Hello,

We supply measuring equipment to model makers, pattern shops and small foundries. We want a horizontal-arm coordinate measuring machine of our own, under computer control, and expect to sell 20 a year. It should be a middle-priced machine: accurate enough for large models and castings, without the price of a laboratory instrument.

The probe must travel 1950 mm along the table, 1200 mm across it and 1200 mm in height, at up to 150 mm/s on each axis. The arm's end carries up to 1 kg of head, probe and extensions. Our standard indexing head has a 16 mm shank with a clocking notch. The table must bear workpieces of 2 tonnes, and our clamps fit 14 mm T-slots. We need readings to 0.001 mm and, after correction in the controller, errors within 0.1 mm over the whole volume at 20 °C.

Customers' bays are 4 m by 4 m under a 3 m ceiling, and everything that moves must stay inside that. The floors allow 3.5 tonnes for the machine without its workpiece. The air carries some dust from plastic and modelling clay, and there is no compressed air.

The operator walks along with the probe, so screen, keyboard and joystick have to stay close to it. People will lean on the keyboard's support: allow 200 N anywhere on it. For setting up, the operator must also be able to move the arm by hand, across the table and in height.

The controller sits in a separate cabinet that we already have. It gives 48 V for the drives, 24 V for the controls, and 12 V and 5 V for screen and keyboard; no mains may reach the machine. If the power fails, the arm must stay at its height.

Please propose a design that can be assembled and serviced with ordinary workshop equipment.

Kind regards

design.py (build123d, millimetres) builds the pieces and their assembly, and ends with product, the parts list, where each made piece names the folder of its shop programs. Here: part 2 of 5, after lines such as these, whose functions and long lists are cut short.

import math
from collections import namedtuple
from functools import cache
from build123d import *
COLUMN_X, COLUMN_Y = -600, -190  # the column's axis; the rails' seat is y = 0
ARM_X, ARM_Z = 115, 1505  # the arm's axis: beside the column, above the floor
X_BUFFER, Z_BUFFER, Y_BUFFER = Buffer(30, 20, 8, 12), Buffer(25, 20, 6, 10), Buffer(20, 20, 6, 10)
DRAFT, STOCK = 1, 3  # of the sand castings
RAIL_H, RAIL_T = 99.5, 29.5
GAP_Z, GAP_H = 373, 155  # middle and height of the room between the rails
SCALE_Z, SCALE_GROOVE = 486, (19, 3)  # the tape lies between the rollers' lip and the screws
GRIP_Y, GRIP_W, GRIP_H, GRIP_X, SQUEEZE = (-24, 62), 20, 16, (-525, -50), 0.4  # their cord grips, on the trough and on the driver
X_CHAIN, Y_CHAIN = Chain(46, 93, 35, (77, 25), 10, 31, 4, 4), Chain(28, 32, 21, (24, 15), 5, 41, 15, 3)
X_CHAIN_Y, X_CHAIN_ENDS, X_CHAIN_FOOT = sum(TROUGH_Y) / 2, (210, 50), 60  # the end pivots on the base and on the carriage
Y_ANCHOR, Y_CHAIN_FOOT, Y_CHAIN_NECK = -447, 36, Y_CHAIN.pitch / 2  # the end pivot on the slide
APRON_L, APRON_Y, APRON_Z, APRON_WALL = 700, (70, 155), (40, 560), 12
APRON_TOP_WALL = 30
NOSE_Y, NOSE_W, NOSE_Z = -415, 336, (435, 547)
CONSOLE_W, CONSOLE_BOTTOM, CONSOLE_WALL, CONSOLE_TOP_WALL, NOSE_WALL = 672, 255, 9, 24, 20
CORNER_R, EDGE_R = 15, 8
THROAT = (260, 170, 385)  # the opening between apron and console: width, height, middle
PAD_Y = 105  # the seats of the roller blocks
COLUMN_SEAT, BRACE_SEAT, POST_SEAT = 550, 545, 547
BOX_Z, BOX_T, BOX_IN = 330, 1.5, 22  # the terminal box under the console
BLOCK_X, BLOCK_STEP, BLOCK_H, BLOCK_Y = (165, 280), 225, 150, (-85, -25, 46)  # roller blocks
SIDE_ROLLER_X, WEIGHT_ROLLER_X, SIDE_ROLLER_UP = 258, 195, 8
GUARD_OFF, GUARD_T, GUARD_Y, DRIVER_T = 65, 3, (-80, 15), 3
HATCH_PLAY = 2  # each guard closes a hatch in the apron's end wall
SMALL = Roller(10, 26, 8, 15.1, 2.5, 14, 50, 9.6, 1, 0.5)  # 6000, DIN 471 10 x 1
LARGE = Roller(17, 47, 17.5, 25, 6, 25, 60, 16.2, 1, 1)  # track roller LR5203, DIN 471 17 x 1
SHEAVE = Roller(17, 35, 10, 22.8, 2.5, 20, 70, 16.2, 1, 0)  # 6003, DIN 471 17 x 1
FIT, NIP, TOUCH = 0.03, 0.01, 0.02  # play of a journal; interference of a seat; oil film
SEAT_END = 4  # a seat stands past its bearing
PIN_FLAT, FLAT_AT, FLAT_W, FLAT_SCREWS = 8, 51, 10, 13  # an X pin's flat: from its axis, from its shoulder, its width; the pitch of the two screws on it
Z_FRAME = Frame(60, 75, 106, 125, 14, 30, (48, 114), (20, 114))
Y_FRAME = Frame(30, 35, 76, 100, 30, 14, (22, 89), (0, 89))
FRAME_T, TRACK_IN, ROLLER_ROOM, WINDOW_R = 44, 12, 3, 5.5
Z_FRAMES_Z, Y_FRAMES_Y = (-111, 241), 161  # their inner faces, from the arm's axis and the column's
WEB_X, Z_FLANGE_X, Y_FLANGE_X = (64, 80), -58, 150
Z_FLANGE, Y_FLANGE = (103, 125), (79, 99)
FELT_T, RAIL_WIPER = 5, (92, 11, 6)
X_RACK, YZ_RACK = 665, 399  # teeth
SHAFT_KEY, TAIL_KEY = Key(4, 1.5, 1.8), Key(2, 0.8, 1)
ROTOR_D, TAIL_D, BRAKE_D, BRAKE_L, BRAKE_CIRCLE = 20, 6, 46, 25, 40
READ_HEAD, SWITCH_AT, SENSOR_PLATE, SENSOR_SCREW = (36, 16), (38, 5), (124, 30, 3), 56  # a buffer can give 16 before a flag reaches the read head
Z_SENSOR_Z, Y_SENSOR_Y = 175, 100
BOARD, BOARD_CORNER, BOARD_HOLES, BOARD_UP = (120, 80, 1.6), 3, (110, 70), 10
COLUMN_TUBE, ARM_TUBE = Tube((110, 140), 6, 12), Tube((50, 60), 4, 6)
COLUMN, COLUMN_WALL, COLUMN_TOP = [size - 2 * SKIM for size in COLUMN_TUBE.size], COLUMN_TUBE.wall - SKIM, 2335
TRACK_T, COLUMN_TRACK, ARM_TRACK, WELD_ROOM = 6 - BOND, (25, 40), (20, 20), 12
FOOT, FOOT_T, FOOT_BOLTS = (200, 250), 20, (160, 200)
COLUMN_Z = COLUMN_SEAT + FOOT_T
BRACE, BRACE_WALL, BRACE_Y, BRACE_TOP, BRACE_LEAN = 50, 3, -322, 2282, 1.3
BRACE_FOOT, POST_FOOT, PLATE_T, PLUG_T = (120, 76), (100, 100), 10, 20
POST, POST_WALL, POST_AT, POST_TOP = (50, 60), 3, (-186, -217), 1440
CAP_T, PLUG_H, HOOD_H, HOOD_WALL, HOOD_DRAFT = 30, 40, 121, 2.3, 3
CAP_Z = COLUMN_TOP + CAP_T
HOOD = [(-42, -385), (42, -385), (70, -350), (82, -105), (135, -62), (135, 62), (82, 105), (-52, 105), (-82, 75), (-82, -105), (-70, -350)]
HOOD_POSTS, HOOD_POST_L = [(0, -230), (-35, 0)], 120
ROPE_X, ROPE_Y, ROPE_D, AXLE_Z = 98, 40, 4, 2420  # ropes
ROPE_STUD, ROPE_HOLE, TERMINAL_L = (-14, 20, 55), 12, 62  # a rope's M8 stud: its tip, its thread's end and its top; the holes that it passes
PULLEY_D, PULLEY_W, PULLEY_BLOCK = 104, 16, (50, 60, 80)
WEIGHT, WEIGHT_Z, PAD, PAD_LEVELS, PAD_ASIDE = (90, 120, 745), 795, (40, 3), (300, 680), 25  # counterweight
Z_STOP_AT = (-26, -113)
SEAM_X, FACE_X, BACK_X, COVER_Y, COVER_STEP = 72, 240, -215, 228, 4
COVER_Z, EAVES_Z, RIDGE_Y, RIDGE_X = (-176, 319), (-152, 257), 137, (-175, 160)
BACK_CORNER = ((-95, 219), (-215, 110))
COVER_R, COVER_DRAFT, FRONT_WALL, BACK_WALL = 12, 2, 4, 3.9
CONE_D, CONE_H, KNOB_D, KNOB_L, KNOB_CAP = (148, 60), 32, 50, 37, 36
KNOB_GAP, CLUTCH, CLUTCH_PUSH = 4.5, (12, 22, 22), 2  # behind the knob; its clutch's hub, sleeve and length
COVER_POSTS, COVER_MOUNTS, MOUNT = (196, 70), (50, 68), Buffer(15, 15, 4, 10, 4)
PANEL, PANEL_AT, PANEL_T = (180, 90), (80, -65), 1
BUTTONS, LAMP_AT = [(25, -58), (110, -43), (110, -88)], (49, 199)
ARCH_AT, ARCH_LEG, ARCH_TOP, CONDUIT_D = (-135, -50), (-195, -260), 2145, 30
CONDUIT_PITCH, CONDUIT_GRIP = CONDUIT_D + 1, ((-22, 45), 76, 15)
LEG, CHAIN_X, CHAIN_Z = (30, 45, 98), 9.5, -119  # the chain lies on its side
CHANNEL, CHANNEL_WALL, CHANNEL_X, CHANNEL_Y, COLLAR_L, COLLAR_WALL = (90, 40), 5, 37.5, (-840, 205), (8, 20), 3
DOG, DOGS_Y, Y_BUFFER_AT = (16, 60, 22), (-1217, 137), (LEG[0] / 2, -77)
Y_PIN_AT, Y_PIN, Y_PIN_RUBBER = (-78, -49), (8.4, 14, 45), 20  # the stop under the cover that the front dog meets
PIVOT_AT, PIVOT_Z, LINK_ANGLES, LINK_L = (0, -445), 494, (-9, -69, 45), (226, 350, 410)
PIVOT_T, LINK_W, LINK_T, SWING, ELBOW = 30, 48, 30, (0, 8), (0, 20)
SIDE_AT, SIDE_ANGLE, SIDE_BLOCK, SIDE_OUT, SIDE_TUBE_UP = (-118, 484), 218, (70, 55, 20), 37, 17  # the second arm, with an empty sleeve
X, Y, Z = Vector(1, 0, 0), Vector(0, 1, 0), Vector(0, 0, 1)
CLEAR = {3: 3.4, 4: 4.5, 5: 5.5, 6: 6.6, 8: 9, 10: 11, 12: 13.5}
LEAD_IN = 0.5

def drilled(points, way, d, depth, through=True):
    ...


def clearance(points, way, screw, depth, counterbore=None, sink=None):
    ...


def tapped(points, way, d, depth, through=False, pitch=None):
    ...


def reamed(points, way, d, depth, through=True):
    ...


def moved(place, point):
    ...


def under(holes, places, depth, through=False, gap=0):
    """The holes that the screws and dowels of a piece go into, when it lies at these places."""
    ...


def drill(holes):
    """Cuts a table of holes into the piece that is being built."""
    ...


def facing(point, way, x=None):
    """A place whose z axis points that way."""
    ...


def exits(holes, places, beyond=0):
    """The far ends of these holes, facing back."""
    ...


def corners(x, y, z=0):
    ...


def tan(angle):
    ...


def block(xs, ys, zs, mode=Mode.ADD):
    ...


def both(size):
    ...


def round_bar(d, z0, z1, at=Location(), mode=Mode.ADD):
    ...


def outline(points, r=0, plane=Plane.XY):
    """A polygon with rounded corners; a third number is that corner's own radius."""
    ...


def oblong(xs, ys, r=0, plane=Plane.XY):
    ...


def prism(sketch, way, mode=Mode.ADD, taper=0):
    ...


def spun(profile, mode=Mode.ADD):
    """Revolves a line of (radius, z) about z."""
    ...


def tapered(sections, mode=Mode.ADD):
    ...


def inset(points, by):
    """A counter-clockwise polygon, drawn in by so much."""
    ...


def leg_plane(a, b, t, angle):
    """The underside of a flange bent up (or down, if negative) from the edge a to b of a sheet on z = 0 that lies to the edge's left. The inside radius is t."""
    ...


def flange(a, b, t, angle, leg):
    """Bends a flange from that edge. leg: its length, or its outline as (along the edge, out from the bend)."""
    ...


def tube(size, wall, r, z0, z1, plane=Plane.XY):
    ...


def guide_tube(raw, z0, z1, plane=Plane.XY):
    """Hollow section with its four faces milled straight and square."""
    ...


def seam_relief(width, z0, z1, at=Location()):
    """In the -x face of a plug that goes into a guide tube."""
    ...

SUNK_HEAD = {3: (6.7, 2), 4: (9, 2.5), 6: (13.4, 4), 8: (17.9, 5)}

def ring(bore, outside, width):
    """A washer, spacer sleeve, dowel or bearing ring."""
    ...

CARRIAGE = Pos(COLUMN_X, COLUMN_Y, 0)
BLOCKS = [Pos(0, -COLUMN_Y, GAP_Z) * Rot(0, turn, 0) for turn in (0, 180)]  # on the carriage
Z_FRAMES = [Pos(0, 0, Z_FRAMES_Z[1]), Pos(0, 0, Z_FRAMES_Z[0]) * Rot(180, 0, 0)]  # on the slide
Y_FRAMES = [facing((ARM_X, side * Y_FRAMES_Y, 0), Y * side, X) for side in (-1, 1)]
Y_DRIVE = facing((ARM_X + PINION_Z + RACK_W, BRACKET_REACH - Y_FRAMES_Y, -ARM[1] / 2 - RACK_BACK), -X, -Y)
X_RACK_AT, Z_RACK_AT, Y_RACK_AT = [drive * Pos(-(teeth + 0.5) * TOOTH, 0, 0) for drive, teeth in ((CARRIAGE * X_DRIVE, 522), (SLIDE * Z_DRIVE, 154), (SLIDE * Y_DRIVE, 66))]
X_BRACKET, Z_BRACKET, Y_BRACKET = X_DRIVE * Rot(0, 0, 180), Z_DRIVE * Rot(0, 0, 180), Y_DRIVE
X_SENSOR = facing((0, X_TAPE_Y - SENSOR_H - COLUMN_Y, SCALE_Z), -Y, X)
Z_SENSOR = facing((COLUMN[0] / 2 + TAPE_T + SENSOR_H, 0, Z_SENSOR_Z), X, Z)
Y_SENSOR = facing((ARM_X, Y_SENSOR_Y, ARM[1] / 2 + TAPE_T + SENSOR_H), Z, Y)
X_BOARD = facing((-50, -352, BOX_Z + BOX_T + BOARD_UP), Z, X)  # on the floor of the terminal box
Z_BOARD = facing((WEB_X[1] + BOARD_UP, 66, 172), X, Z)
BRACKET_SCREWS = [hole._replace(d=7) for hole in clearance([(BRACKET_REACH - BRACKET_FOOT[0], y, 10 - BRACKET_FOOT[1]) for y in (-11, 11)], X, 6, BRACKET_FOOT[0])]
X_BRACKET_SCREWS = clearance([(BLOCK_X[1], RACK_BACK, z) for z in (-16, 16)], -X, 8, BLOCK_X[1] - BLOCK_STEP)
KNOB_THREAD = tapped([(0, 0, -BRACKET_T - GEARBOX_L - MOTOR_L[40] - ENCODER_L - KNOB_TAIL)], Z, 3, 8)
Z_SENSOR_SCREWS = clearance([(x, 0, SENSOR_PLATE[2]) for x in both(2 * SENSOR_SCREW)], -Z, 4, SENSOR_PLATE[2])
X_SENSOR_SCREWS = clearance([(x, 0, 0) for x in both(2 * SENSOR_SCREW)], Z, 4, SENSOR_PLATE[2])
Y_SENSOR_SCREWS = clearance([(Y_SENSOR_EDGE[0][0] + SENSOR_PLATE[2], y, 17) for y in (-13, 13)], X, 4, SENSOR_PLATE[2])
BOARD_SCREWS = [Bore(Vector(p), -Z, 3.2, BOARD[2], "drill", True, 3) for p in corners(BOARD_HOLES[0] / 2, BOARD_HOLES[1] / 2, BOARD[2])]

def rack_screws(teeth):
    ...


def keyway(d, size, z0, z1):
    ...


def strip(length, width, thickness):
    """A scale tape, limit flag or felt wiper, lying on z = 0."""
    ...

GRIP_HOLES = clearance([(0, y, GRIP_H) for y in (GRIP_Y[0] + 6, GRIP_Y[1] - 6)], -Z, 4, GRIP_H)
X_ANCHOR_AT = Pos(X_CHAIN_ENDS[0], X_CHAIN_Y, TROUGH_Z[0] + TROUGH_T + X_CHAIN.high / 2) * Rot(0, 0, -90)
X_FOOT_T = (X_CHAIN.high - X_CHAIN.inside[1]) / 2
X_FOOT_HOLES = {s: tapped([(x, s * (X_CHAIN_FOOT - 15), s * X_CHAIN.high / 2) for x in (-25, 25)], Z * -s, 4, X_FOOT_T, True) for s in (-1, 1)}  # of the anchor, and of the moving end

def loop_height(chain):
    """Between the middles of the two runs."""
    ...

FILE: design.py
def half_link(chain, y, toward):
    """A pair of round cheeks about the pivot at y, as far as the link's middle. Toward 1 they are the inner ones, with pins; toward -1 the outer ones, with holes."""
    inside, outside = chain.inside[0] / 2, chain.width / 2
    step, middle = (inside + outside) / 2, y + toward * chain.pitch / 2
    xs = (inside, step - 0.1) if toward > 0 else (step, outside)
    for s in (-1, 1):
        axis = facing((0, y, 0), X * s)
        round_bar(chain.high, *xs, axis)
        block([s * x for x in xs], (y, middle), both(chain.high))
        block((s * inside, s * outside), (middle - toward, middle), both(chain.high))
        round_bar(chain.pin - 0.1 * (toward > 0), step - 0.5, outside, axis, Mode.ADD if toward > 0 else Mode.SUBTRACT)


@cache
def make_chain_link(chain):
    free = chain.high / 2 * tan(90 / chain.bend) + 1
    with BuildPart() as link:
        half_link(chain, 0, 1)
        half_link(chain, chain.pitch, -1)
        block(both(chain.inside[0]), (free, chain.pitch - free), both(chain.high))
        block(both(chain.inside[0]), (0, chain.pitch), both(chain.inside[1]), Mode.SUBTRACT)
    return link.part


def make_x_chain_end(toward):
    """Toward -1 the anchor in the trough, toward 1 the end on the driver, which lies turned over."""
    ys = (toward * X_CHAIN.pitch / 2, toward * X_CHAIN_FOOT)
    with BuildPart() as end:
        block(both(X_CHAIN.width), ys, both(X_CHAIN.high))
        block(both(X_CHAIN.inside[0]), ys, (toward * (X_CHAIN.high / 2 - X_FOOT_T), -toward * X_CHAIN.high), Mode.SUBTRACT)
        half_link(X_CHAIN, 0, toward)
        drill(X_FOOT_HOLES[toward])
    return end.part


CHAIN_END_SCREWS = clearance([(x, 3 - Y_CHAIN_NECK, 16) for x in (-8, 8)], -Y, 3, 3)
Y_FOOT_T = (Y_CHAIN.width - Y_CHAIN.inside[0]) / 2
Y_FOOT_HOLES = tapped([(-Y_CHAIN.width / 2, y, 0) for y in (Y_CHAIN_FOOT - 16, Y_CHAIN_FOOT - 6)], X, 3, Y_FOOT_T, True)


def make_chain_end():
    with BuildPart() as end:
        half_link(Y_CHAIN, 0, -1)
        block(both(Y_CHAIN.width), (-Y_CHAIN_NECK, 3 - Y_CHAIN_NECK), (-Y_CHAIN.high / 2, 20))
        block(both(Y_CHAIN.inside[0]), (-Y_CHAIN_NECK, 0), both(Y_CHAIN.inside[1]), Mode.SUBTRACT)
        drill(CHAIN_END_SCREWS)
    return end.part


def make_chain_anchor():
    ys = (Y_CHAIN.pitch / 2, Y_CHAIN_FOOT)
    with BuildPart() as anchor:
        block(both(Y_CHAIN.width), ys, both(Y_CHAIN.high))
        block(both(Y_CHAIN.inside[0]), ys, both(Y_CHAIN.inside[1]), Mode.SUBTRACT)
        half_link(Y_CHAIN, 0, 1)
        drill(Y_FOOT_HOLES)
    return anchor.part


# Rollers

def pin_profiles(size):
    """The journal and the eccentric seat of a pin, as (radius, z); the shoulder is z = 0."""
    r, s, g, w = (size.journal - FIT) / 2, (size.bore + NIP) / 2, size.groove / 2, size.width
    journal = [(r - LEAD_IN, -size.length), (r, LEAD_IN - size.length), (r, 0)]
    seat = [(s, 0), (s, w), (g, w), (g, w + size.clip + 0.1), (s, w + size.clip + 0.1), (s, w + SEAT_END - LEAD_IN), (s - LEAD_IN, w + SEAT_END)]
    return journal, seat


PIN_SLOT = (2, 2)  # for the screwdriver that sets the preload


def eccentric_pin(size):
    journal, seat = pin_profiles(size)
    spun([(0, -size.length), *journal, (0, 0)])
    revolve(outline([(size.throw + r, z) for r, z in [(0, 0), *seat, (0, seat[-1][1])]], 0, Plane.XZ), Axis((size.throw, 0, 0), Z))


def make_small_pin():
    """Set from outside the frame, down its bore."""
    with BuildPart() as pin:
        eccentric_pin(SMALL)
        block(both(SMALL.journal), both(PIN_SLOT[0]), (-SMALL.length, PIN_SLOT[1] - SMALL.length), Mode.SUBTRACT)
    return pin.part


def make_large_pin():
    """Set on the rails, through the apron's hatch: two screws on the flat turn it either way, which moves the roller 0.25, and lock it."""
    with BuildPart() as pin:
        eccentric_pin(LARGE)
        block((PIN_FLAT, LARGE.journal), both(LARGE.journal), [z - FLAT_AT for z in both(FLAT_W)], Mode.SUBTRACT)
    return pin.part


def frame_pins(f):
    """Each of a frame's eight pins: its place, its bore, and the way, mouth and tip of its set screw."""
    out, pins = SMALL.outside / 2 + TOUCH, []
    for s, t in ((1, 1), (1, -1), (-1, 1), (-1, -1)):
        for along, across, half, reach, side, edge, level in ((Y * t, X * s, f.b, f.v, f.a, f.u, f.v_level), (X * s, Y * t, f.a, f.u, f.b, f.v, f.u_level)):
            axis, shoulder = across * (side + out) + Z * level, half - TRACK_IN + SMALL.width / 2
            place = facing(axis + along * shoulder, -along, Z if level < FRAME_T / 2 else -Z)
            bore = reamed([axis + along * reach], -along, SMALL.journal, reach - shoulder - 2)[0]
            pins.append((place, bore, -across, across * edge + along * half + Z * level, axis + along * half + across * (SMALL.journal - FIT) / 2))
    return pins


def frame_screws(f):
    return clearance(corners(*f.bolt, FRAME_T), -Z, 8, FRAME_T)


def frame_dowels(f):
    """Reamed on into the slide body, with the bare frame bolted square on its seat."""
    return reamed([(f.dowel[0], s * f.dowel[1], FRAME_T) for s in (-1, 1)], -Z, 6, FRAME_T)


def frame_edge_holes(f):
    holes = []
    for _, bore, way, mouth, tip in frame_pins(f):
        holes += [bore, *drilled([mouth], way, CLEAR[5], (tip - mouth).length - 12, False), *tapped([tip - way * 12], way, 5, 13, True)]
    return holes


def roller_frame(f, holes):
    slot, pin_face = SMALL.outside + ROLLER_ROOM, TRACK_IN - SMALL.width / 2 - 2
    quarter = [(f.a + slot, f.b - pin_face, WINDOW_R), (f.a + 2, f.b - pin_face, 0), (f.a + 2, f.b + 2, WINDOW_R), (f.a - pin_face, f.b + 2, 0), (f.a - pin_face, f.b + slot, WINDOW_R)]
    window = [(s * u, t * v, r) for s, t in ((1, 1), (-1, 1), (-1, -1), (1, -1)) for u, v, r in quarter[::s * t]]
    with BuildPart() as frame:
        prism(oblong(both(2 * f.u), both(2 * f.v), 8), Z * FRAME_T)
        prism(outline(window), Z * FRAME_T, Mode.SUBTRACT)
        for kind in ("ream", "drill", "tap"):
            drill([hole for hole in frame_screws(f) + frame_dowels(f) + frame_edge_holes(f) + holes if hole.kind == kind])
    return frame.part


CLEATS = [Pos(ARM_X + CHANNEL_X - CHANNEL[0] / 2, y, -Y_FRAME.v) * Rot(0, 180, 0) for y in (-190, 190)]
CLEAT = (40, 5, 30)  # legs, wall, length
CLEAT_TOP_SCREW, CLEAT_SIDE_SCREW = clearance([(26, 0, CLEAT[1])], -Z, 5, CLEAT[1]), clearance([(CLEAT[1], 0, 28)], -X, 4, CLEAT[1])
ROPE_HOLES = tapped([(ROPE_X, y, FRAME_T) for y in (-ROPE_Y, ROPE_Y)], -Z, 8, 15)
COVER_POST_HOLES = tapped([(Y_FRAME.u, s * COVER_POSTS[1], COVER_POSTS[0] - Y_FRAMES_Y) for s in (-1, 1)], -X, 5, 10)
COVER_MOUNT_HOLES = tapped([(COVER_MOUNTS[0] - ARM_X, s * COVER_MOUNTS[1], FRAME_T) for s in (-1, 1)], -Z, 4, 12)
Y_BUFFER_HOLE = tapped([(*Y_BUFFER_AT, FRAME_T)], -Z, 6, 12)
CONDUIT_SCREWS = clearance([(37.5, y, CONDUIT_GRIP[2]) for y in (-18, 18)], -Z, 5, CONDUIT_GRIP[2])
SLIDE_GRIP = Pos(*ARCH_AT, FRAME_T)
Z_FRAME_HOLES = ROPE_HOLES + under(CONDUIT_SCREWS, [SLIDE_GRIP], 12) + under(BRACKET_SCREWS, [Z_FRAMES[0].inverse() * Z_BRACKET], 12)
Y_FRAME_HOLES = (COVER_POST_HOLES + COVER_MOUNT_HOLES + Y_BUFFER_HOLE + under(BRACKET_SCREWS, [Y_FRAMES[0].inverse() * Y_BRACKET], 12)
                 + under(Y_SENSOR_SCREWS, [Y_FRAMES[1].inverse() * Y_SENSOR], 9) + under(CLEAT_TOP_SCREW, [frame.inverse() * cleat for frame, cleat in zip(Y_FRAMES, CLEATS)], 13))


def make_z_frame():
    return roller_frame(Z_FRAME, Z_FRAME_HOLES)


def make_y_frame():
    return roller_frame(Y_FRAME, Y_FRAME_HOLES)


def make_z_wiper():
    with BuildPart() as felt:
        prism(oblong(both(172), both(200), 12), Z * FELT_T)
        block(both(2 * Z_FRAME.a), both(2 * Z_FRAME.b), (0, FELT_T), Mode.SUBTRACT)
        block((-Z_FRAME.a - 5, 0), both(56), (0, FELT_T), Mode.SUBTRACT)
    return felt.part


def make_y_wiper():
    with BuildPart() as felt:
        prism(oblong(both(104), both(128), 8), Z * FELT_T)
        block(both(2 * Y_FRAME.a), both(2 * Y_FRAME.b), (0, FELT_T), Mode.SUBTRACT)
        block(both(22), both(106), (0, FELT_T), Mode.SUBTRACT)
    return felt.part


# Carriage

def block_pins():
    """The six pins of a roller block: four beside the rails' lips, then the two weight rollers'."""
    out = LARGE.outside / 2 + TOUCH
    sides = [facing((SIDE_ROLLER_X - LARGE.throw, y, s * (BLOCK_H / 2 + SIDE_ROLLER_UP)), Z * s, X) for s in (1, -1) for y in (-RAIL_T - out, out)]
    return sides + [facing((WEIGHT_ROLLER_X - LARGE.throw, BLOCK_Y[1] + 3, s * (GAP_H / 2 - out)), Y, X) for s in (1, -1)]


def block_set_screws():
    """The way, mouth and tip of each; all go in from the block's outer end."""
    ends = [moved(pin, (PIN_FLAT, y, -FLAT_AT)) for pin in block_pins() for y in both(FLAT_SCREWS)]
    return [(-X, Vector(BLOCK_X[1], tip.Y, tip.Z), tip) for tip in ends]


def block_set_holes():
    thread, holes = BLOCK_X[1] - SIDE_ROLLER_X + LARGE.throw - PIN_FLAT, []
    for way, mouth, tip in block_set_screws():
        plain = (tip - mouth).length - thread
        holes += drilled([mouth], way, CLEAR[8], plain, False) * (plain > 1) + tapped([tip - way * thread], way, 8, thread + 2, True)
    return holes


BLOCK_SCREWS = clearance([(x, BLOCK_Y[1], z) for x in (179, 209) for z in (-22, 22)], -Y, 10, BLOCK_Y[1] - BLOCK_Y[0])
BLOCK_DOWELS = [(194, BLOCK_Y[0], 0), (260, BLOCK_Y[0], 0)]
DOWEL_SLOT = (2, 8, 13)  # the outer dowel only clocks its block, in a slot: between the centres, width, depth
GUARD_POSTS = tapped([(BLOCK_X[1], -13, z) for z in (-25, 25)], -X, 6, 12) + tapped([(BLOCK_X[1], -48, 0)], -X, 6, 13, True)
BLOCK_BORES = (reamed([(pin.position.X, pin.position.Y, BLOCK_H / 2) for pin in block_pins()[:2]], -Z, LARGE.journal, BLOCK_H)
               + reamed([(pin.position.X, BLOCK_Y[1], pin.position.Z) for pin in block_pins()[4:]], -Y, LARGE.journal, BLOCK_Y[1] - BLOCK_Y[0]))
BLOCK_HOLES = BLOCK_SCREWS + reamed(BLOCK_DOWELS[:1], Y, 8, 12, False) + GUARD_POSTS + X_BRACKET_SCREWS + block_set_holes()
GUARDS = [place * facing((BLOCK_X[1] + GUARD_OFF, 0, 0), X, Y) for place in BLOCKS]
GUARD_SCREWS = clearance([(hole.at.Y, hole.at.Z, GUARD_T) for hole in GUARD_POSTS], -Z, 6, GUARD_T)
X_CHAIN_END_AT = CARRIAGE.inverse() * X_ANCHOR_AT * Pos(0, COLUMN_X + X_CHAIN_ENDS[1] - X_CHAIN_ENDS[0], loop_height(X_CHAIN)) * Rot(180, 0, 0)
DRIVER_AT = Pos(0, APRON_Y[0] + APRON_WALL + 2 * DRIVER_T, X_CHAIN_END_AT.position.Z - X_CHAIN.high / 2 - DRIVER_T)
X_END_SCREWS = clearance([moved(DRIVER_AT.inverse() * X_CHAIN_END_AT, hole.at + Z * DRIVER_T) for hole in X_FOOT_HOLES[1]], Z, 4, DRIVER_T)
DRIVER_SCREWS = clearance([(x, -DRIVER_T, -28) for x in (-18, 18)], -Y, 6, DRIVER_T)
DRIVER_GRIP = Pos(GRIP_X[1], -COLUMN_Y - DRIVER_AT.position.Y, DRIVER_T)
DRIVER_STUDS = drilled([at.position for at in exits(GRIP_HOLES, [DRIVER_GRIP])], -Z, 4, DRIVER_T)
BRACE_BOTTOM = BRACE_SEAT + PLATE_T
BRACE_H = BRACE_TOP - PLUG_T - BRACE_BOTTOM
BRACE_FOOT_AT = Pos(0, BRACE_Y - BRACE_H * tan(BRACE_LEAN), BRACE_SEAT)
BRACE_SCREWS = clearance([(x, 0, PLATE_T) for x in (-46, 46)], -Z, 8, PLATE_T)
POST_FOOT_AT, POST_FOOT_X = Pos(*POST_AT, POST_SEAT), (-33, POST_FOOT[0] - 33)
POST_SCREWS = clearance([(50, y, PLATE_T) for y in (-34, 34)], -Z, 8, PLATE_T)
FOOT_SCREWS = clearance(corners(FOOT_BOLTS[0] / 2, FOOT_BOLTS[1] / 2, FOOT_T), -Z, 12, FOOT_T)
FOOT_DOWELS = reamed([(s * 85, s * 50, FOOT_T) for s in (-1, 1)], -Z, 8, FOOT_T)
FOOT_STOP_HOLE = tapped([(*Z_STOP_AT, FOOT_T)], -Z, 6, 12)
PIVOT = Pos(*PIVOT_AT, PIVOT_Z)
PIVOT_FLANGE = (15, NOSE_Y - PIVOT_AT[1])
PIVOT_SCREWS = clearance([(x, PIVOT_FLANGE[0], -PIVOT_T / 2) for x in (-62, 62)], Y, 10, PIVOT_FLANGE[1] - PIVOT_FLANGE[0])
SIDE_PIVOT = Pos(SIDE_AT[0], NOSE_Y - SIDE_OUT, SIDE_AT[1])
SIDE_SCREWS = clearance([(x, SIDE_OUT - SIDE_BLOCK[1], -SIDE_BLOCK[2] / 2) for x in (-24, 24)], Y, 8, SIDE_BLOCK[1])
BELLY_SLOPE = math.degrees(math.atan2(NOSE_Z[0] - CONSOLE_BOTTOM, APRON_Y[0] - NOSE_Y))
BELLY = Plane((0, NOSE_Y, NOSE_Z[0]), x_dir=X, z_dir=(0, tan(BELLY_SLOPE), 1))  # the console's underside; z into it
BOX_REAR_Y = NOSE_Y + (NOSE_Z[0] - BOX_Z - BOX_T) / tan(BELLY_SLOPE) - 2 * BOX_T * tan(BELLY_SLOPE / 2)
BOX_NOSE, BOX_TAB = [(-136, NOSE_Y + BOX_T), (136, NOSE_Y + BOX_T)], [(190, BOX_REAR_Y), (-190, BOX_REAR_Y)]
BOX_TAB_PLANE = leg_plane(*BOX_TAB, BOX_T, -BELLY_SLOPE)[0]
BOX_SCREWS = (clearance([(x, NOSE_Y - BOX_T, 452 - BOX_Z) for x in (-110, 110)], Y, 5, BOX_T)
              + clearance([BOX_TAB_PLANE.from_local_coords((u, 18, 0)) for u in (50, 330)], -BOX_TAB_PLANE.z_dir, 5, BOX_T))
HOSE_HOLE = drilled([(35, -365, 0)], Z, 25.5, BOX_T)
BOX_BOARD_HOLES = drilled([moved(X_BOARD, hole.at - Z * (BOARD[2] + BOARD_UP)) - Z * BOX_Z for hole in BOARD_SCREWS], -Z, CLEAR[3], BOX_T)
BELLY_WAYS = [(40, 130), (-84, 105), (-28, 100), (-63, 48), (0, 53)]  # for the cables into the terminal box
WELL = (104, 134)  # the counterweight dips through the console's top
SEATS = [(both(FOOT[0] + 8), both(FOOT[1] + 8), COLUMN_SEAT),
         (both(BRACE_FOOT[0] + 8), [BRACE_FOOT_AT.position.Y + y for y in both(BRACE_FOOT[1] + 8)], BRACE_SEAT),
         ((POST_AT[0] - 70, POST_AT[0] + POST_FOOT_X[1] + 4), [POST_AT[1] + y for y in both(POST_FOOT[1] + 8)], POST_SEAT)]
CARRIAGE_TOP_HOLES = (under(FOOT_SCREWS, [Pos(0, 0, COLUMN_SEAT)], 23, True) + under(FOOT_DOWELS, [Pos(0, 0, COLUMN_SEAT)], 12) + under(BRACE_SCREWS, [BRACE_FOOT_AT], 23, True)
                      + under(POST_SCREWS, [POST_FOOT_AT], 23, True) + drilled([(POST_AT[0] + 4, POST_AT[1], POST_SEAT)], -Z, 36, 23))
CARRIAGE_HOLES = (under(BLOCK_SCREWS, BLOCKS, 23) + reamed([moved(place, p) for place in BLOCKS for p in BLOCK_DOWELS], -Y, 8, 12, False) + under(X_SENSOR_SCREWS, [X_SENSOR], 9)
                  + under(DRIVER_SCREWS, [DRIVER_AT], APRON_WALL, True) + under(PIVOT_SCREWS, [PIVOT], NOSE_WALL, True)
                  + under(SIDE_SCREWS, [SIDE_PIVOT], NOSE_WALL, True) + under(BOX_SCREWS[:2], [Pos(0, 0, BOX_Z)], 9) + under(BOX_SCREWS[2:], [Pos(0, 0, BOX_Z)], CONSOLE_WALL + 1, True)
                  + drilled([BELLY.from_local_coords((x, y, 0)) for x, y in BELLY_WAYS], BELLY.z_dir, 45, CONSOLE_WALL + 2))


def across(y):
    return Plane((0, y, 0), x_dir=X, z_dir=-Y)


def console_edges(y):
    """Half width, underside and top of the console at y."""
    share = (y - NOSE_Y) / (APRON_Y[0] - NOSE_Y)
    return (NOSE_W + (CONSOLE_W - NOSE_W) * share) / 2, NOSE_Z[0] + (CONSOLE_BOTTOM - NOSE_Z[0]) * share, NOSE_Z[1] + (y - NOSE_Y) * tan(DRAFT)


def console_section(y, side=0, top=0):
    half, low, high = console_edges(y)
    return oblong((side - half, half - side), (low + side, high - top), CORNER_R - side / 2, across(y))


def apron_section(y, side=0, top=0):
    """The outside narrows, and the hollow widens, toward the plate."""
    side, top = [wall + (y - APRON_Y[0]) * tan(-DRAFT if wall else DRAFT) for wall in (side, top)]
    return oblong((side - APRON_L / 2, APRON_L / 2 - side), (APRON_Z[0] + side, APRON_Z[1] - top), CORNER_R - max(side, 0) / 2, across(y))


def throat(y0, y1):
    """The core's print, which leaves the opening between apron and console."""
    with BuildPart() as part:
        prism(oblong(both(THROAT[0]), (THROAT[2] - THROAT[1] / 2, THROAT[2] + THROAT[1] / 2), 30, across(y0)), Y * (y1 - y0), taper=1.5 * DRAFT)
    return part.part


def console_room():
    with BuildPart() as room:
        tapered([console_section(y, CONSOLE_WALL + 0.6, CONSOLE_TOP_WALL) for y in (NOSE_Y + NOSE_WALL, APRON_Y[0])])
    return room.part


@cache
def carriage_pattern():
    """The carriage before it is cored, with stock on the seats of the roller blocks and the sensor plate."""
    inside = APRON_Y[0] + APRON_WALL
    with BuildPart() as console:
        tapered([console_section(y) for y in (NOSE_Y, inside - 2)])
        fillet(console.edges().group_by(Axis.Y)[0], EDGE_R)
    with BuildPart() as casting:
        tapered([apron_section(y) for y in APRON_Y])
        fillet(casting.edges().group_by(Axis.Y)[0], EDGE_R)
        add(console.part)
        tapered([apron_section(y, APRON_WALL, APRON_TOP_WALL) for y in (inside, APRON_Y[1])], Mode.SUBTRACT)
        floor, half = GUARD_Y[0] - COLUMN_Y - HATCH_PLAY, BLOCK_H / 2 - 1 + HATCH_PLAY
        wide = half + (APRON_Y[1] - floor) * tan(1.5 * DRAFT)
        hatch = [(floor, GAP_Z - half, 8), (APRON_Y[1], GAP_Z - wide), (APRON_Y[1], GAP_Z + wide), (floor, GAP_Z + half, 8)]
        prism(outline(hatch, 0, Plane.YZ.offset(-APRON_L)), X * 2 * APRON_L, Mode.SUBTRACT)
        for s in (-1, 1):
            prism(oblong(sorted(s * x for x in BLOCK_X), (GAP_Z - 45, GAP_Z + 45), 10, across(inside)), Y * (PAD_Y + STOCK - inside), taper=2 * DRAFT)
            rise = X_SENSOR.position.Y - SENSOR_PLATE[2] + STOCK - inside
            with Locations(facing((s * SENSOR_SCREW, inside, SCALE_Z), Y)):
                Cone(13, 9, rise, align=(Align.CENTER, Align.CENTER, Align.MIN))
    return casting.part


def make_carriage():
    with BuildPart() as carriage:
        add(carriage_pattern())
        add([console_room(), throat(APRON_Y[0], APRON_Y[0] + APRON_WALL + 1)], mode=Mode.SUBTRACT)
        block(both(2 * BLOCK_X[1] + 20), (PAD_Y, APRON_Y[1]), (GAP_Z - 60, GAP_Z + 60), Mode.SUBTRACT)
        block(both(SENSOR_PLATE[0] + 20), (X_SENSOR.position.Y - SENSOR_PLATE[2], APRON_Y[1]), (SCALE_Z - 14, SCALE_Z + 14), Mode.SUBTRACT)
        for xs, ys, z in SEATS:
            prism(oblong(xs, ys, 12, Plane.XY.offset(z)), Z * 20, Mode.SUBTRACT)
        prism(oblong(both(WELL[0]), both(WELL[1]), 12, Plane.XY.offset(COLUMN_SEAT)), Z * -CONSOLE_TOP_WALL, Mode.SUBTRACT)
        drill(CARRIAGE_TOP_HOLES + CARRIAGE_HOLES)
    return carriage.part


BOX_SIDE = [(console_edges(y)[0] - BOX_IN, y) for y in (NOSE_Y + 10, -205)]
BOX_SIDE_PLANE = leg_plane(*BOX_SIDE, BOX_T, 90)[0]
OUTLET_HOLE = drilled([BOX_SIDE_PLANE.from_local_coords((32, 74, 0))], -BOX_SIDE_PLANE.z_dir, 12.2, BOX_T)


def make_terminal_box():
    front, back = BOX_SIDE
    high = [console_edges(y)[1] - BOX_Z - 2 * BOX_T - 2 for _, y in (front, back)]
    length, left = (Vector(back) - Vector(front)).length, lambda p: (-p[0], p[1])
    with BuildPart() as box:
        prism(outline([*BOX_NOSE, front, back, *BOX_TAB, left(back), left(front)]), Z * BOX_T)
        flange(*BOX_NOSE, BOX_T, 90, 461 - BOX_Z - 2 * BOX_T)
        flange(front, back, BOX_T, 90, [(0, 0), (length, 0), (length, high[1]), (0, high[0])])
        flange(left(back), left(front), BOX_T, 90, [(0, 0), (length, 0), (length, high[0]), (0, high[1])])
        flange(*BOX_TAB, BOX_T, -BELLY_SLOPE, 30)
        drill(BOX_SCREWS + HOSE_HOLE + OUTLET_HOLE + BOX_BOARD_HOLES)
    return box.part


def make_roller_block():
    (x0, x1), (y0, y1, y2) = BLOCK_X, BLOCK_Y
    with BuildPart() as part:
        prism(outline([(x0, y0), (x1, y0), (x1, y2), (BLOCK_STEP, y2), (BLOCK_STEP, y1), (x0, y1)], 0, Plane.XY.offset(-BLOCK_H / 2)), Z * BLOCK_H)
        with BuildSketch(across(y0)):
            with Locations((BLOCK_DOWELS[1][0], 0)):
                SlotCenterToCenter(*DOWEL_SLOT[:2])
        extrude(amount=-DOWEL_SLOT[2], mode=Mode.SUBTRACT)
        chamfer(part.faces().sort_by(Axis.Y)[0].inner_wires()[0].edges(), LEAD_IN)
        drill(BLOCK_BORES)
        for kind in ("ream", "drill", "tap"):
            drill([hole for hole in BLOCK_HOLES if hole.kind == kind])
    return part.part


def make_end_guard():
    with BuildPart() as guard:
        prism(oblong(GUARD_Y, both(BLOCK_H - 2), 6), Z * GUARD_T)
        drill(GUARD_SCREWS)
    return guard.part


def make_guard_wiper():
    with BuildPart() as felt:
        block((-RAIL_T, 3), both(GAP_H), (-FELT_T, 0))
        with Locations(*[(hole.at.X, hole.at.Y) for hole in GUARD_SCREWS[:2]]):
            Hole(7)
    return felt.part


def make_rail_wiper():
    return strip(*RAIL_WIPER)


def make_cable_driver():
    with BuildPart() as driver:
        left, end = GRIP_X[1] - GRIP_W / 2 - 2, DRIVER_GRIP.position.Y + X_CHAIN_Y + X_CHAIN.width / 2
        prism(outline([(-30, 0), (30, 0), (30, 55, 6), (X_CHAIN_ENDS[1], 74, 6), (X_CHAIN_ENDS[1], end, 6), (left, end, 6), (left, 74, 6), (-30, 55, 6)]), Z * DRIVER_T)
        flange((-30, 0), (30, 0), DRIVER_T, -90, 38)
        drill(DRIVER_SCREWS + DRIVER_STUDS + X_END_SCREWS)
    return driver.part


# Column, brace, cable post and cap

PLUG_PLAY = 0.3  # plug, pads and the arm's spigots are milled to their own tube's measured bore
PLUG_SIZE = [size - 2 * COLUMN_WALL - PLUG_PLAY for size in COLUMN]
COLUMN_SCREWS = [hole for s in (-1, 1) for hole in clearance([(x, s * COLUMN[1] / 2, COLUMN_TOP - 22) for x in (-18, 18)], Y * -s, 6, COLUMN_WALL)]
# An M10 x 25 bolt holds the counterweight here while the column is raised, and comes out once the ropes are on.
WEIGHT_BOLT_WAY = clearance([(0, -COLUMN[1] / 2, WEIGHT_Z + 400)], Y, 10, COLUMN_WALL)
COLUMN_HOLES = COLUMN_SCREWS + WEIGHT_BOLT_WAY + under(rack_screws(YZ_RACK), [CARRIAGE.inverse() * Z_RACK_AT], COLUMN_WALL, True)

COLUMN_TRACK_L = COLUMN_TOP - COLUMN_Z - WELD_ROOM
CAP_SCREWS = clearance([(x, s * y, CAP_T) for x, y in ((-32, 40), (12, 16)) for s in (-1, 1)], -Z, 8, CAP_T)
ROPE_WAYS = [(x, y) for x in (0, ROPE_X) for y in (-ROPE_Y, ROPE_Y)]
PLUG_HOLES = under(CAP_SCREWS, [Location()], 18) + drilled([(x, y, 0) for x, y in ROPE_WAYS[:2]], -Z, ROPE_HOLE, PLUG_H)
PLUG_EDGE_HOLES = under(COLUMN_SCREWS, [Pos(0, 0, -COLUMN_TOP)], 14, gap=PLUG_PLAY / 2)
PULLEY_BLOCK_AT = Pos(ROPE_X / 2, 0, CAP_Z)
PULLEY_BLOCK_SCREWS = clearance([(s * 17, s * 18, PULLEY_BLOCK[2]) for s in (-1, 1)], -Z, 8, PULLEY_BLOCK[2])
AXLE_SET_SCREW = tapped([(0, 0, PULLEY_BLOCK[2])], -Z, 6, PULLEY_BLOCK[2] - (AXLE_Z - CAP_Z) - SHEAVE.journal / 2 + 1, True)
PULLEY_BLOCK_HOLES = reamed([(0, PULLEY_BLOCK[1] / 2, AXLE_Z - CAP_Z)], -Y, SHEAVE.journal, PULLEY_BLOCK[1]) + PULLEY_BLOCK_SCREWS + AXLE_SET_SCREW
HOOD_POST_HOLES = tapped([(x, y, CAP_T) for x, y in HOOD_POSTS], -Z, 5, 10)
HOOD_SCREWS = clearance([(x, y, HOOD_H) for x, y in HOOD_POSTS], -Z, 5, HOOD_WALL)
CAP_STOP_HOLE = tapped([(*Z_STOP_AT, 0)], Z, 6, 12)
CAP_HOLES = (CAP_SCREWS + HOOD_POST_HOLES + drilled([(x, y, CAP_T) for x, y in ROPE_WAYS], -Z, ROPE_HOLE, CAP_T) + drilled([(0, BRACE_Y, CAP_T)], -Z, CLEAR[12], CAP_T)
             + under(PULLEY_BLOCK_SCREWS, [Pos(ROPE_X / 2, 0, CAP_T)], 22))
BRACE_PLUG_HOLE = tapped([(0, 0, PLUG_T)], -Z, 16, PLUG_T, True)
ADJUSTER = [(6.5, -78), (8, -76.5), (8, -52), (6.5, -52), (6.5, -48), (14, -48), (14, -20), (20, -20), (52, -8), (52, 0), (4.7, 0), (4.7, 4), (6, 4), (6, 47), (4.7, 48.3)]
ADJUSTER_HOLES = drilled([(14, 0, -34)], -X, 8, 28)
PULLEY_R = ROPE_X / 2 + 0.5  # to the middle of the groove's round
PULLEY_Z, PULLEY_SHOULDER = (-3, PULLEY_W - 3), 31  # from the bearing's inner face
PAD_SCREW = clearance([(x, 0, PAD[1]) for x in (-10, 10)], -Z, 4, PAD[1], sink=SUNK_HEAD[4][0])
PADS = [facing(way * (size / 2) + Z.cross(way) * aside + Z * z, way, Z)  # beside the tube's seam
        for z, aside in zip(PAD_LEVELS, both(2 * PAD_ASIDE)) for way, size in ((X, WEIGHT[0]), (-X, WEIGHT[0]), (Y, WEIGHT[1]), (-Y, WEIGHT[1]))]
WEIGHT_ROPE_HOLES = tapped([(0, y, WEIGHT[2]) for y in (-ROPE_Y, ROPE_Y)], -Z, 8, 15)
WEIGHT_HOLES = WEIGHT_ROPE_HOLES + under(PAD_SCREW, PADS, 8) + under(WEIGHT_BOLT_WAY, [Pos(0, 0, -WEIGHT_Z)], 20, gap=(COLUMN[1] - WEIGHT[1]) / 2 - COLUMN_WALL)
POST_WAY = drilled([(4, 0, PLATE_T)], -Z, 36, PLATE_T)
POST_GRIP = Pos(0, 0, PLATE_T) * Rot(0, 0, 180)
POST_HEAD_HOLES = under(CONDUIT_SCREWS, [POST_GRIP], PLATE_T, True)


def make_column_tube():
    with BuildPart() as part:
        guide_tube(COLUMN_TUBE, COLUMN_Z, COLUMN_TOP)
        drill(COLUMN_HOLES)
    return part.part


def foot_blank(underside):
    with BuildPart() as blank:
        plane, high = Plane.XY.offset(underside), Z * (FOOT_T - underside)
        prism(oblong(both(FOOT[0]), both(FOOT[1]), 12, plane), high)
        prism(oblong(both(COLUMN[0] - 2 * COLUMN_WALL + 1), both(COLUMN[1] - 2 * COLUMN_WALL + 1), COLUMN_TUBE.r - COLUMN_TUBE.wall, plane), high, Mode.SUBTRACT)
    return blank.part


def make_column_foot():
    with BuildPart() as foot:
        add(foot_blank(0))
        drill(FOOT_SCREWS + FOOT_DOWELS + FOOT_STOP_HOLE)
    return foot.part


def angle_bar(legs, wall, length):
    with BuildPart() as bar:
        prism(outline([(0, 0), (legs[0], 0), (legs[0], wall), (wall, wall), (wall, legs[1]), (0, legs[1])], 0, Plane.XY.offset(-length / 2)), Z * length)
    return bar.part


def make_column_track():
    return angle_bar(COLUMN_TRACK, TRACK_T, COLUMN_TRACK_L)


def make_column_plug():
    with BuildPart() as plug:
        prism(oblong(both(PLUG_SIZE[0]), both(PLUG_SIZE[1]), 8), Z * -PLUG_H)
        seam_relief(PLUG_SIZE[0], -PLUG_H, 0)
        drill(PLUG_HOLES + PLUG_EDGE_HOLES)
    return plug.part


def cap_outline(by, z):
    """The cap's plan, drawn in by so much."""
    points = inset(HOOD, by)
    turns = [(Vector(b) - Vector(a)).cross(Vector(c) - Vector(b)).Z for a, b, c in zip(points[-1:] + points, points, points[1:] + points[:1])]
    return outline([(*p, 28 - math.copysign(by, turn)) for p, turn in zip(points, turns)], 0, Plane.XY.offset(z))


def make_cap_plate():
    with BuildPart() as plate:
        prism(cap_outline(4, 0), Z * CAP_T)
        drill(CAP_HOLES + CAP_STOP_HOLE)
    return plate.part


def hood_body(wall, start=0):
    with BuildPart() as body:
        tapered([cap_outline(wall + z * tan(HOOD_DRAFT), z) for z in (start, HOOD_H - wall)])
        fillet(body.edges().group_by(Axis.Z)[-1], COVER_R - wall)
    return body.part


def make_hood():
    """Its top is."""
    with BuildPart() as hood:
        add(hood_body(0))
        add(hood_body(HOOD_WALL, -1), mode=Mode.SUBTRACT)
        drill(HOOD_SCREWS)
    return hood.part


def make_pulley_block():
    with BuildPart() as part:
        block(both(PULLEY_BLOCK[0]), both(PULLEY_BLOCK[1]), (0, PULLEY_BLOCK[2]))
        drill(PULLEY_BLOCK_HOLES)
    return part.part


def axle_profile():
    """From the middle to one end."""
    seat = pin_profiles(SHEAVE)[1]
    return [((SHEAVE.journal - FIT) / 2, 0), ((SHEAVE.journal - FIT) / 2, SHEAVE.length / 2), *[(r, z + SHEAVE.length / 2) for r, z in seat]]


def make_axle():
    half = axle_profile()[1:]
    with BuildPart() as axle:
        spun([(0, -half[-1][1]), *[(r, -z) for r, z in half[::-1]], *half, (0, half[-1][1])])
    return axle.part


def make_pulley():
    (z0, z1), r, seat = PULLEY_Z, PULLEY_D / 2, (SHEAVE.outside - NIP) / 2
    with BuildPart() as pulley:
        spun([(PULLEY_SHOULDER / 2, z0), (r, z0), (r, z1), (seat + LEAD_IN, z1), (seat, z1 - LEAD_IN), (seat, 0), (PULLEY_SHOULDER / 2, 0)])
        with BuildSketch(Plane.XZ):
            with Locations((PULLEY_R + 5, SHEAVE.width / 2)):
                SlotCenterToCenter(10, ROPE_D + 1)
        revolve(axis=Axis.Z, mode=Mode.SUBTRACT)
    return pulley.part


def make_counterweight():
    with BuildPart() as weight:
        block(both(WEIGHT[0]), both(WEIGHT[1]), (0, WEIGHT[2]))
        drill(WEIGHT_HOLES)
    return weight.part


def make_weight_pad():
    with BuildPart() as pad:
        prism(oblong(both(PAD[0]), both(PAD[0] - 10), 4), Z * PAD[1])
        drill(PAD_SCREW)
    return pad.part


@cache
def make_rope_stud():
    """Swaged on each end of a rope; without its nut it passes plug and cap."""
    tip, thread, top = ROPE_STUD
    with BuildPart() as stud:
        spun([(0, tip), (3.2, tip), (4, tip + 0.8), (4, thread), (3.7, thread + 1), (3.7, top - 3), (2.5, top), (0, top)])
    return stud.part


def make_rope_tensioner():
    """Turning its body takes up the rope, until both ropes pull alike."""
    with BuildPart() as tensioner:
        spun([(0, -12), (4, -12), (4, 0), (10, 0), (10, TERMINAL_L - 2), (8, TERMINAL_L), (4, TERMINAL_L), (4, TERMINAL_L - 30), (0, TERMINAL_L - 30)])
    return tensioner.part


def mitred(size, wall, r, length, start, end):
    """A square tube along z; its ends are cut at these angles across x."""
    with BuildPart() as part:
        tube((size, size), wall, r, -size, length + size)
        split(bisect_by=Plane((0, 0, 0), z_dir=(-tan(start), 0, 1)), keep=Keep.TOP)
        split(bisect_by=Plane((0, 0, length), z_dir=(-tan(end), 0, 1)), keep=Keep.BOTTOM)
    return part.part


BRACE_L = BRACE_H / math.cos(math.radians(BRACE_LEAN))


def make_brace():
    return mitred(BRACE, BRACE_WALL, 2 * BRACE_WALL, BRACE_L, BRACE_LEAN, BRACE_LEAN)


def make_brace_foot():
    with BuildPart() as foot:
        prism(oblong(both(BRACE_FOOT[0]), both(BRACE_FOOT[1]), 10), Z * PLATE_T)
        drill(BRACE_SCREWS)
    return foot.part


def make_brace_plug():
    with BuildPart() as plug:
        prism(oblong(both(BRACE), both(BRACE), 2 * BRACE_WALL), Z * PLUG_T)
        drill(BRACE_PLUG_HOLE)
    return plug.part


def make_brace_adjuster():
    with BuildPart() as adjuster:
        spun([(0, ADJUSTER[0][1]), *ADJUSTER, (0, ADJUSTER[-1][1])])
        drill(ADJUSTER_HOLES)
    return adjuster.part


def make_cable_post():
    with BuildPart() as post:
        tube(POST, POST_WALL, 2 * POST_WALL, PLATE_T, POST_TOP - POST_SEAT)
    return post.part


def make_post_foot():
    with BuildPart() as foot:
        prism(oblong(POST_FOOT_X, both(POST_FOOT[1]), 10), Z * PLATE_T)
        drill(POST_SCREWS + POST_WAY)
    return foot.part


def make_post_head():
    with BuildPart() as head:
        prism(oblong((-47, 35), (-48, 40), 10), Z * PLATE_T)
        prism(oblong(both(POST[0] - 2 * POST_WALL), both(POST[1] - 2 * POST_WALL), 8), Z * PLATE_T, Mode.SUBTRACT)
        drill(POST_HEAD_HOLES)
    return head.part


def make_conduit_grip():
    """Its slot bites into the ribs of both conduits."""
    xs, width, high = CONDUIT_GRIP
    with BuildPart() as grip:
        prism(oblong(xs, both(width), 8), Z * high)
        with BuildSketch():
            SlotCenterToCenter(CONDUIT_PITCH, CONDUIT_D - SQUEEZE, rotation=90)
        extrude(amount=high, mode=Mode.SUBTRACT)
        drill(CONDUIT_SCREWS)
    return grip.part


# Cross slide

SENSOR_WINDOW = (both(26), (Z_SENSOR_Z - 46, Z_SENSOR_Z + 46))
BODY_SEAT_HOLES = under(frame_screws(Z_FRAME), Z_FRAMES, 20) + under(frame_screws(Y_FRAME), Y_FRAMES, 20)
BODY_DOWELS = under(frame_dowels(Z_FRAME), Z_FRAMES, 14) + under(frame_dowels(Y_FRAME), Y_FRAMES, 14)
Y_PIN_HOLE = tapped([(WEB_X[1], *Y_PIN_AT)], -X, 8, WEB_X[1] - WEB_X[0], True)
BODY_WEB_HOLES = under(Z_SENSOR_SCREWS, [Z_SENSOR], 9) + under(BOARD_SCREWS, [Z_BOARD], 7, gap=BOARD_UP) + Y_PIN_HOLE
CHANNEL_AT = Pos(ARM_X + CHANNEL_X, 0, -Y_FRAME.v - CHANNEL[1]) * Rot(0, 0, 90)
Y_ANCHOR_AT = Pos(ARM_X + CHAIN_X + loop_height(Y_CHAIN), Y_ANCHOR, CHAIN_Z) * Rot(0, 90, 0) * Rot(0, 0, 180)
Y_ANCHOR_SCREWS = clearance([moved(CHANNEL_AT.inverse() * Y_ANCHOR_AT, hole.at - X * CHANNEL_WALL) for hole in Y_FOOT_HOLES], Z, 3, CHANNEL_WALL)
ANCHOR_WAY = drilled([(Y_ANCHOR - Y_CHAIN_FOOT - 25, Y_ANCHOR_SCREWS[0].at.Y, 0)], Z, 16, CHANNEL_WALL)  # the head cable comes up from under the channel
CHANNEL_HOLES = under(CLEAT_SIDE_SCREW, [CHANNEL_AT.inverse() * cleat for cleat in CLEATS], CHANNEL_WALL, True) + Y_ANCHOR_SCREWS + ANCHOR_WAY
KNOB_AXIS = tuple(Y_DRIVE.position)[1:]
KNOB_AT = Y_DRIVE * Pos(0, 0, Y_DRIVE.position.X - FACE_X - CONE_H - KNOB_GAP) * Rot(180, 0, 0)
KNOB_RECESS, CLUTCH_COLLAR = 2, (16, 6, 10)  # diameter, from, to
KNOB_SEAT = Y_DRIVE.position.X - KNOB_THREAD[0].at.Z - KNOB_AT.position.X  # the rotor's end, in the clutch's hub
FRONT_SCREWS = clearance([(FACE_X, y, z) for y, z, _ in corners(*COVER_POSTS)], -X, 5, FRONT_WALL)
CONTROL_HOLES = drilled([(FACE_X, y, z) for y, z in (*BUTTONS, LAMP_AT)], -X, 22.5, FRONT_WALL)
ROPE_WAY_X = ROPE_X - 10  # the ropes' two holes open to the seam
FRONT_HOLES = (FRONT_SCREWS + CONTROL_HOLES + drilled([(FACE_X + CONE_H, *KNOB_AXIS)], -X, 12, FRONT_WALL + 2)
               + drilled([(ROPE_WAY_X, y, COVER_Z[1]) for y in (-ROPE_Y, ROPE_Y)], -Z, 50, FRONT_WALL + 4))
BACK_SIDE_Y = COVER_Y - COVER_STEP - (SEAM_X - COVER_MOUNTS[0]) * tan(COVER_DRAFT)
BACK_SCREWS = [hole for s in (-1, 1) for hole in clearance([(COVER_MOUNTS[0], s * BACK_SIDE_Y, z) for z in both(2 * COVER_MOUNTS[1])], Y * -s, 4, BACK_WALL)]
STOP_WAY = Z_BUFFER.d + 7
STOP_WAY_STEP = COVER_STEP + (SEAM_X - Z_STOP_AT[0] - STOP_WAY / 2) * tan(COVER_DRAFT)
BACK_HOLES = BACK_SCREWS + [hole for s in (1, -1) for hole in drilled([(*Z_STOP_AT, COVER_Z[s > 0] - s * STOP_WAY_STEP)], Z * -s, STOP_WAY, BACK_WALL + 6)]
PANEL_HOLES = drilled([(y - PANEL_AT[0], z - PANEL_AT[1], PANEL_T) for y, z in BUTTONS], -Z, 22.5, PANEL_T)


@cache
def slide_casting():
    """A web with one channel round the column and one round the arm; it parts in the middle of the web."""
    parting, over = Plane.YZ.offset(sum(WEB_X) / 2), STOCK + 1.5
    zs, y = (Z_FRAMES_Z[0] - over, Z_FRAMES_Z[1] + over), Y_FRAMES_Y + over
    half = [(Z_FLANGE[1], zs[0]), (Z_FLANGE[1], -Y_FLANGE[1]), (y, -Y_FLANGE[1]), (y, Y_FLANGE[1]), (Z_FLANGE[1], Y_FLANGE[1]), (Z_FLANGE[1], zs[1])]
    with BuildPart() as casting:
        for x in WEB_X:
            prism(outline(half + [(-a, b) for a, b in half[::-1]], 0, parting), X * (x - parting.origin.X), taper=DRAFT)
        for s in (-1, 1):
            prism(oblong(sorted(s * a for a in Z_FLANGE), zs, 0, parting), X * (Z_FLANGE_X - parting.origin.X), taper=DRAFT)
            prism(oblong((-y, y), sorted(s * a for a in Y_FLANGE), 0, parting), X * (Y_FLANGE_X - parting.origin.X), taper=DRAFT)
        roots = [e for e in casting.edges() if e.length > 300 and (abs(e.center().X - WEB_X[0]) < 0.1 and abs(abs(e.center().Y) - Z_FLANGE[0]) < 1 or abs(e.center().X - WEB_X[1]) < 0.1 and abs(abs(e.center().Z) - Y_FLANGE[0]) < 1)]
        fillet(roots, 5)
        for x in WEB_X:
            prism(oblong(*SENSOR_WINDOW, 8, parting), X * (x - parting.origin.X), Mode.SUBTRACT, -2 * DRAFT)
    return casting.part


def make_slide_body():
    with BuildPart() as body:
        add(slide_casting())
        block((Z_FLANGE_X, Y_FLANGE_X), both(2 * Y_FRAMES_Y), Z_FRAMES_Z, Mode.INTERSECT)
        drill(BODY_SEAT_HOLES + BODY_DOWELS + BODY_WEB_HOLES)
    return body.part


def cover_body(side, wall):
    """One half of the cover as a solid, run on past the seam; side 1 is the front. Hipped above and below, with round edges."""
    step, lean = (0 if side > 0 else COVER_STEP), X * (side * tan(COVER_DRAFT))
    end, ridge = (FACE_X, RIDGE_X[1]) if side > 0 else (BACK_X, RIDGE_X[0])
    rim = [(COVER_Y, EAVES_Z[0]), (COVER_Y, EAVES_Z[1]), (RIDGE_Y, COVER_Z[1])]
    rim += [(-y, z) for y, z in rim[::-1]] + [(-RIDGE_Y, COVER_Z[0]), (RIDGE_Y, COVER_Z[0])]
    rim = inset(rim, step)
    faces = [(Vector(SEAM_X, *a), Vector(0, b[1] - a[1], a[0] - b[0]).normalized() + lean) for a, b in zip(rim, rim[1:] + rim[:1])] + [(X * end, X * side)]
    for s, eaves, z in zip((-1, 1), EAVES_Z, COVER_Z):
        a, b = Vector(end, 0, eaves - s * 5), Vector(ridge, 0, z - s * (step + abs(ridge - SEAM_X) * tan(COVER_DRAFT)))
        faces.append((a, Vector(side * abs(b.Z - a.Z), 0, s * abs(b.X - a.X))))
    if side < 0:
        (x0, y0), (x1, y1) = BACK_CORNER
        faces += [(Vector(x0, s * y0, 0), Vector(y1 - y0, s * (x0 - x1), 0)) for s in (-1, 1)]
    with BuildPart() as body:
        block((SEAM_X - side * 20, end + side * 20), both(600), both(800))
        for point, normal in faces:
            split(bisect_by=Plane(point - normal.normalized() * COVER_R, z_dir=normal), keep=Keep.BOTTOM)
        offset(amount=COVER_R - wall, kind=Kind.ARC)
        if side > 0:
            less = wall * tan(math.degrees(math.atan2(CONE_H, (CONE_D[0] - CONE_D[1]) / 2)) / 2)
            with Locations(facing((FACE_X - wall, *KNOB_AXIS), X)):
                Cone(CONE_D[0] / 2 - less, CONE_D[1] / 2 - less, CONE_H, align=(Align.CENTER, Align.CENTER, Align.MIN))
            fillet(body.edges().sort_by(Axis.X)[-1], COVER_R - wall)
    return body.part


def cover_openings(side):
    """Each wall's openings: the way that it looks, its plane, and (outline, depth). They are cut with the cover lying on the opposite wall."""
    def wall(way, point):
        up = (way - X * (side * tan(COVER_DRAFT))).normalized()
        return Plane(Vector(point) + up * 12, x_dir=X - up * up.X, z_dir=up)

    def slot(plane, x, vs, flip, r=7):
        """Open to the seam."""
        return oblong(sorted((-side * 14, x - SEAM_X)), sorted(flip * v for v in vs), r, plane)

    walls = []
    if side > 0:
        for s in (-1, 1):
            plane, edge = wall(Y * s, (SEAM_X, s * COVER_Y, 0)), ARM_X + Y_FRAME.a + 4 - SEAM_X
            steps = [(-14, 39), (edge, 39, 3.5), (edge, -39, 3.5), (edge - 22, -39), (edge - 22, -54, 3.5), (-14, -54)]
            cuts = [(outline([(p[0], -s * p[1], *p[2:]) for p in steps], 0, plane), 26)]
            if s < 0:
                cuts += [(slot(plane, ARM_X + Y_BUFFER_AT[0] + 9, [Y_BUFFER_AT[1] + z for z in both(16)], 1), 26),  # the cover comes off past the outer stop
                         (slot(plane, ARM_X + CHANNEL_X + CHANNEL[0] / 2 + 3, (-185, 3 - Y_FRAME.v), 1, 3.5), 40)]
            walls.append((Y * s, plane, cuts))
    else:
        top, bottom = [wall(Z * s, (SEAM_X, 0, z - s * COVER_STEP)) for s, z in ((1, COVER_Z[1]), (-1, COVER_Z[0]))]
        behind, beside = -Z_FRAME.a - 8, Z_FRAME.b + 5
        far, (right, left) = ARCH_AT[0] - CONDUIT_D / 2 - 4, [ARCH_AT[1] + y for y in both(2 * CONDUIT_PITCH + 4)]
        steps = [(SEAM_X + 14, beside), (behind, beside), (behind, left), (far, left), (far, right), (SEAM_X + 14, right)]  # the cover comes off past the conduits
        walls += [(Z, top, [(outline([(x - SEAM_X, y) for x, y in steps], 7, top), 34)]), (-Z, bottom, [(slot(bottom, behind, both(2 * beside), 1), 28)])]
    return walls


def cover(side, wall, holes):
    with BuildPart() as part:
        add(cover_body(side, 0))
        add(cover_body(side, wall), mode=Mode.SUBTRACT)
        split(bisect_by=Plane((SEAM_X + side / 2, 0, 0), z_dir=X * side), keep=Keep.TOP)
        for _, plane, cuts in cover_openings(side):
            for shape, depth in cuts:
                prism(shape, plane.z_dir * -depth, Mode.SUBTRACT)
        drill(holes)
    return part.part


def make_front_cover():
    return cover(1, FRONT_WALL, FRONT_HOLES)


def make_back_cover():
    return cover(-1, BACK_WALL, BACK_HOLES)


def make_button_panel():
    with BuildPart() as panel:
        prism(oblong(both(PANEL[0]), both(PANEL[1]), 5), Z * PANEL_T)
        drill(PANEL_HOLES)
    return panel.part


KNOB_PROFILE = [(KNOB_D / 2 - 2, 0), (KNOB_D / 2, 2), (KNOB_D / 2, KNOB_L - 3), (KNOB_D / 2 - 3, KNOB_L)]


def make_knob():
    with BuildPart() as knob:
        bore, floor = CLUTCH[1] / 2, KNOB_L - KNOB_RECESS
        spun([(bore, 0), *KNOB_PROFILE, (KNOB_CAP / 2, KNOB_L), (KNOB_CAP / 2, floor), (bore, floor)])
    return knob.part


def make_clutch_hub():
    """A safety handwheel's clutch: the hub is keyed to the rotor, and the sleeve runs free on it until the knob is pushed in."""
    (hub, _, length), (collar, start, end) = CLUTCH, CLUTCH_COLLAR
    with BuildPart() as part:
        spun([(TAIL_D / 2, 0), (hub / 2, 0), (hub / 2, start), (collar / 2, start), (collar / 2, end), (hub / 2, end), (hub / 2, length),
              (CLEAR[3] / 2, length), (CLEAR[3] / 2, KNOB_SEAT), (TAIL_D / 2, KNOB_SEAT)])
        keyway(TAIL_D, TAIL_KEY, 0, KNOB_SEAT)
    return part.part


def make_clutch_sleeve():
    (hub, outside, length), (collar, start, end) = CLUTCH, CLUTCH_COLLAR
    bore, room, r = hub / 2 + TOUCH, collar / 2 + 0.5, outside / 2 - TOUCH
    with BuildPart() as part:
        spun([(bore, 0), (r - LEAD_IN, 0), (r, LEAD_IN), (r, length - LEAD_IN), (r - LEAD_IN, length), (bore, length),
              (bore, end + CLUTCH_PUSH), (room, end + CLUTCH_PUSH), (room, start - TOUCH), (bore, start - TOUCH)])
    return part.part


def make_knob_felt():
    """It rubs on the knob's back, and keeps the knob still while the motor runs."""
    return ring(30, 44, FELT_T)


def make_knob_cap():
    return ring(4, KNOB_CAP - 0.4, KNOB_RECESS)


def make_chain_channel():
    (width, high), wall = CHANNEL, CHANNEL_WALL
    with BuildPart() as channel:
        block(CHANNEL_Y, both(width), (0, high))
        block(CHANNEL_Y, both(width - 2 * wall), (wall, high), Mode.SUBTRACT)
        drill(CHANNEL_HOLES)
    return channel.part


def make_channel_collar():
    """It slips over the channel's mouth and closes it, but for a funnel that lets the chain and the tail leg in."""
    (width, high), wall, (face, tongue) = CHANNEL, CHANNEL_WALL, COLLAR_L
    lane, half = CHANNEL_X - LEG[0] / 2, LEG[0] / 2 + 2.5
    with BuildPart() as collar:
        block((-face, tongue), both(width + 2 * COLLAR_WALL), (-COLLAR_WALL, high))
        block((0, tongue), both(width + 0.4), (-0.2, high), Mode.SUBTRACT)
        block((0, tongue), (wall + 0.2 - width / 2, lane - half), (wall + 0.2, high))
        tapered([oblong((lane - half - flare, lane + half + flare), (wall - 0.2 - flare / 2, high), 0, Plane.YZ.offset(x)) for x, flare in ((-face, 2), (0, 0))], Mode.SUBTRACT)
    return collar.part


def make_cleat():
    legs, wall, length = CLEAT
    with BuildPart() as cleat:
        add(angle_bar((legs, legs), wall, length), rotation=(90, 0, 0))
        drill(CLEAT_TOP_SCREW + CLEAT_SIDE_SCREW)
    return cleat.part
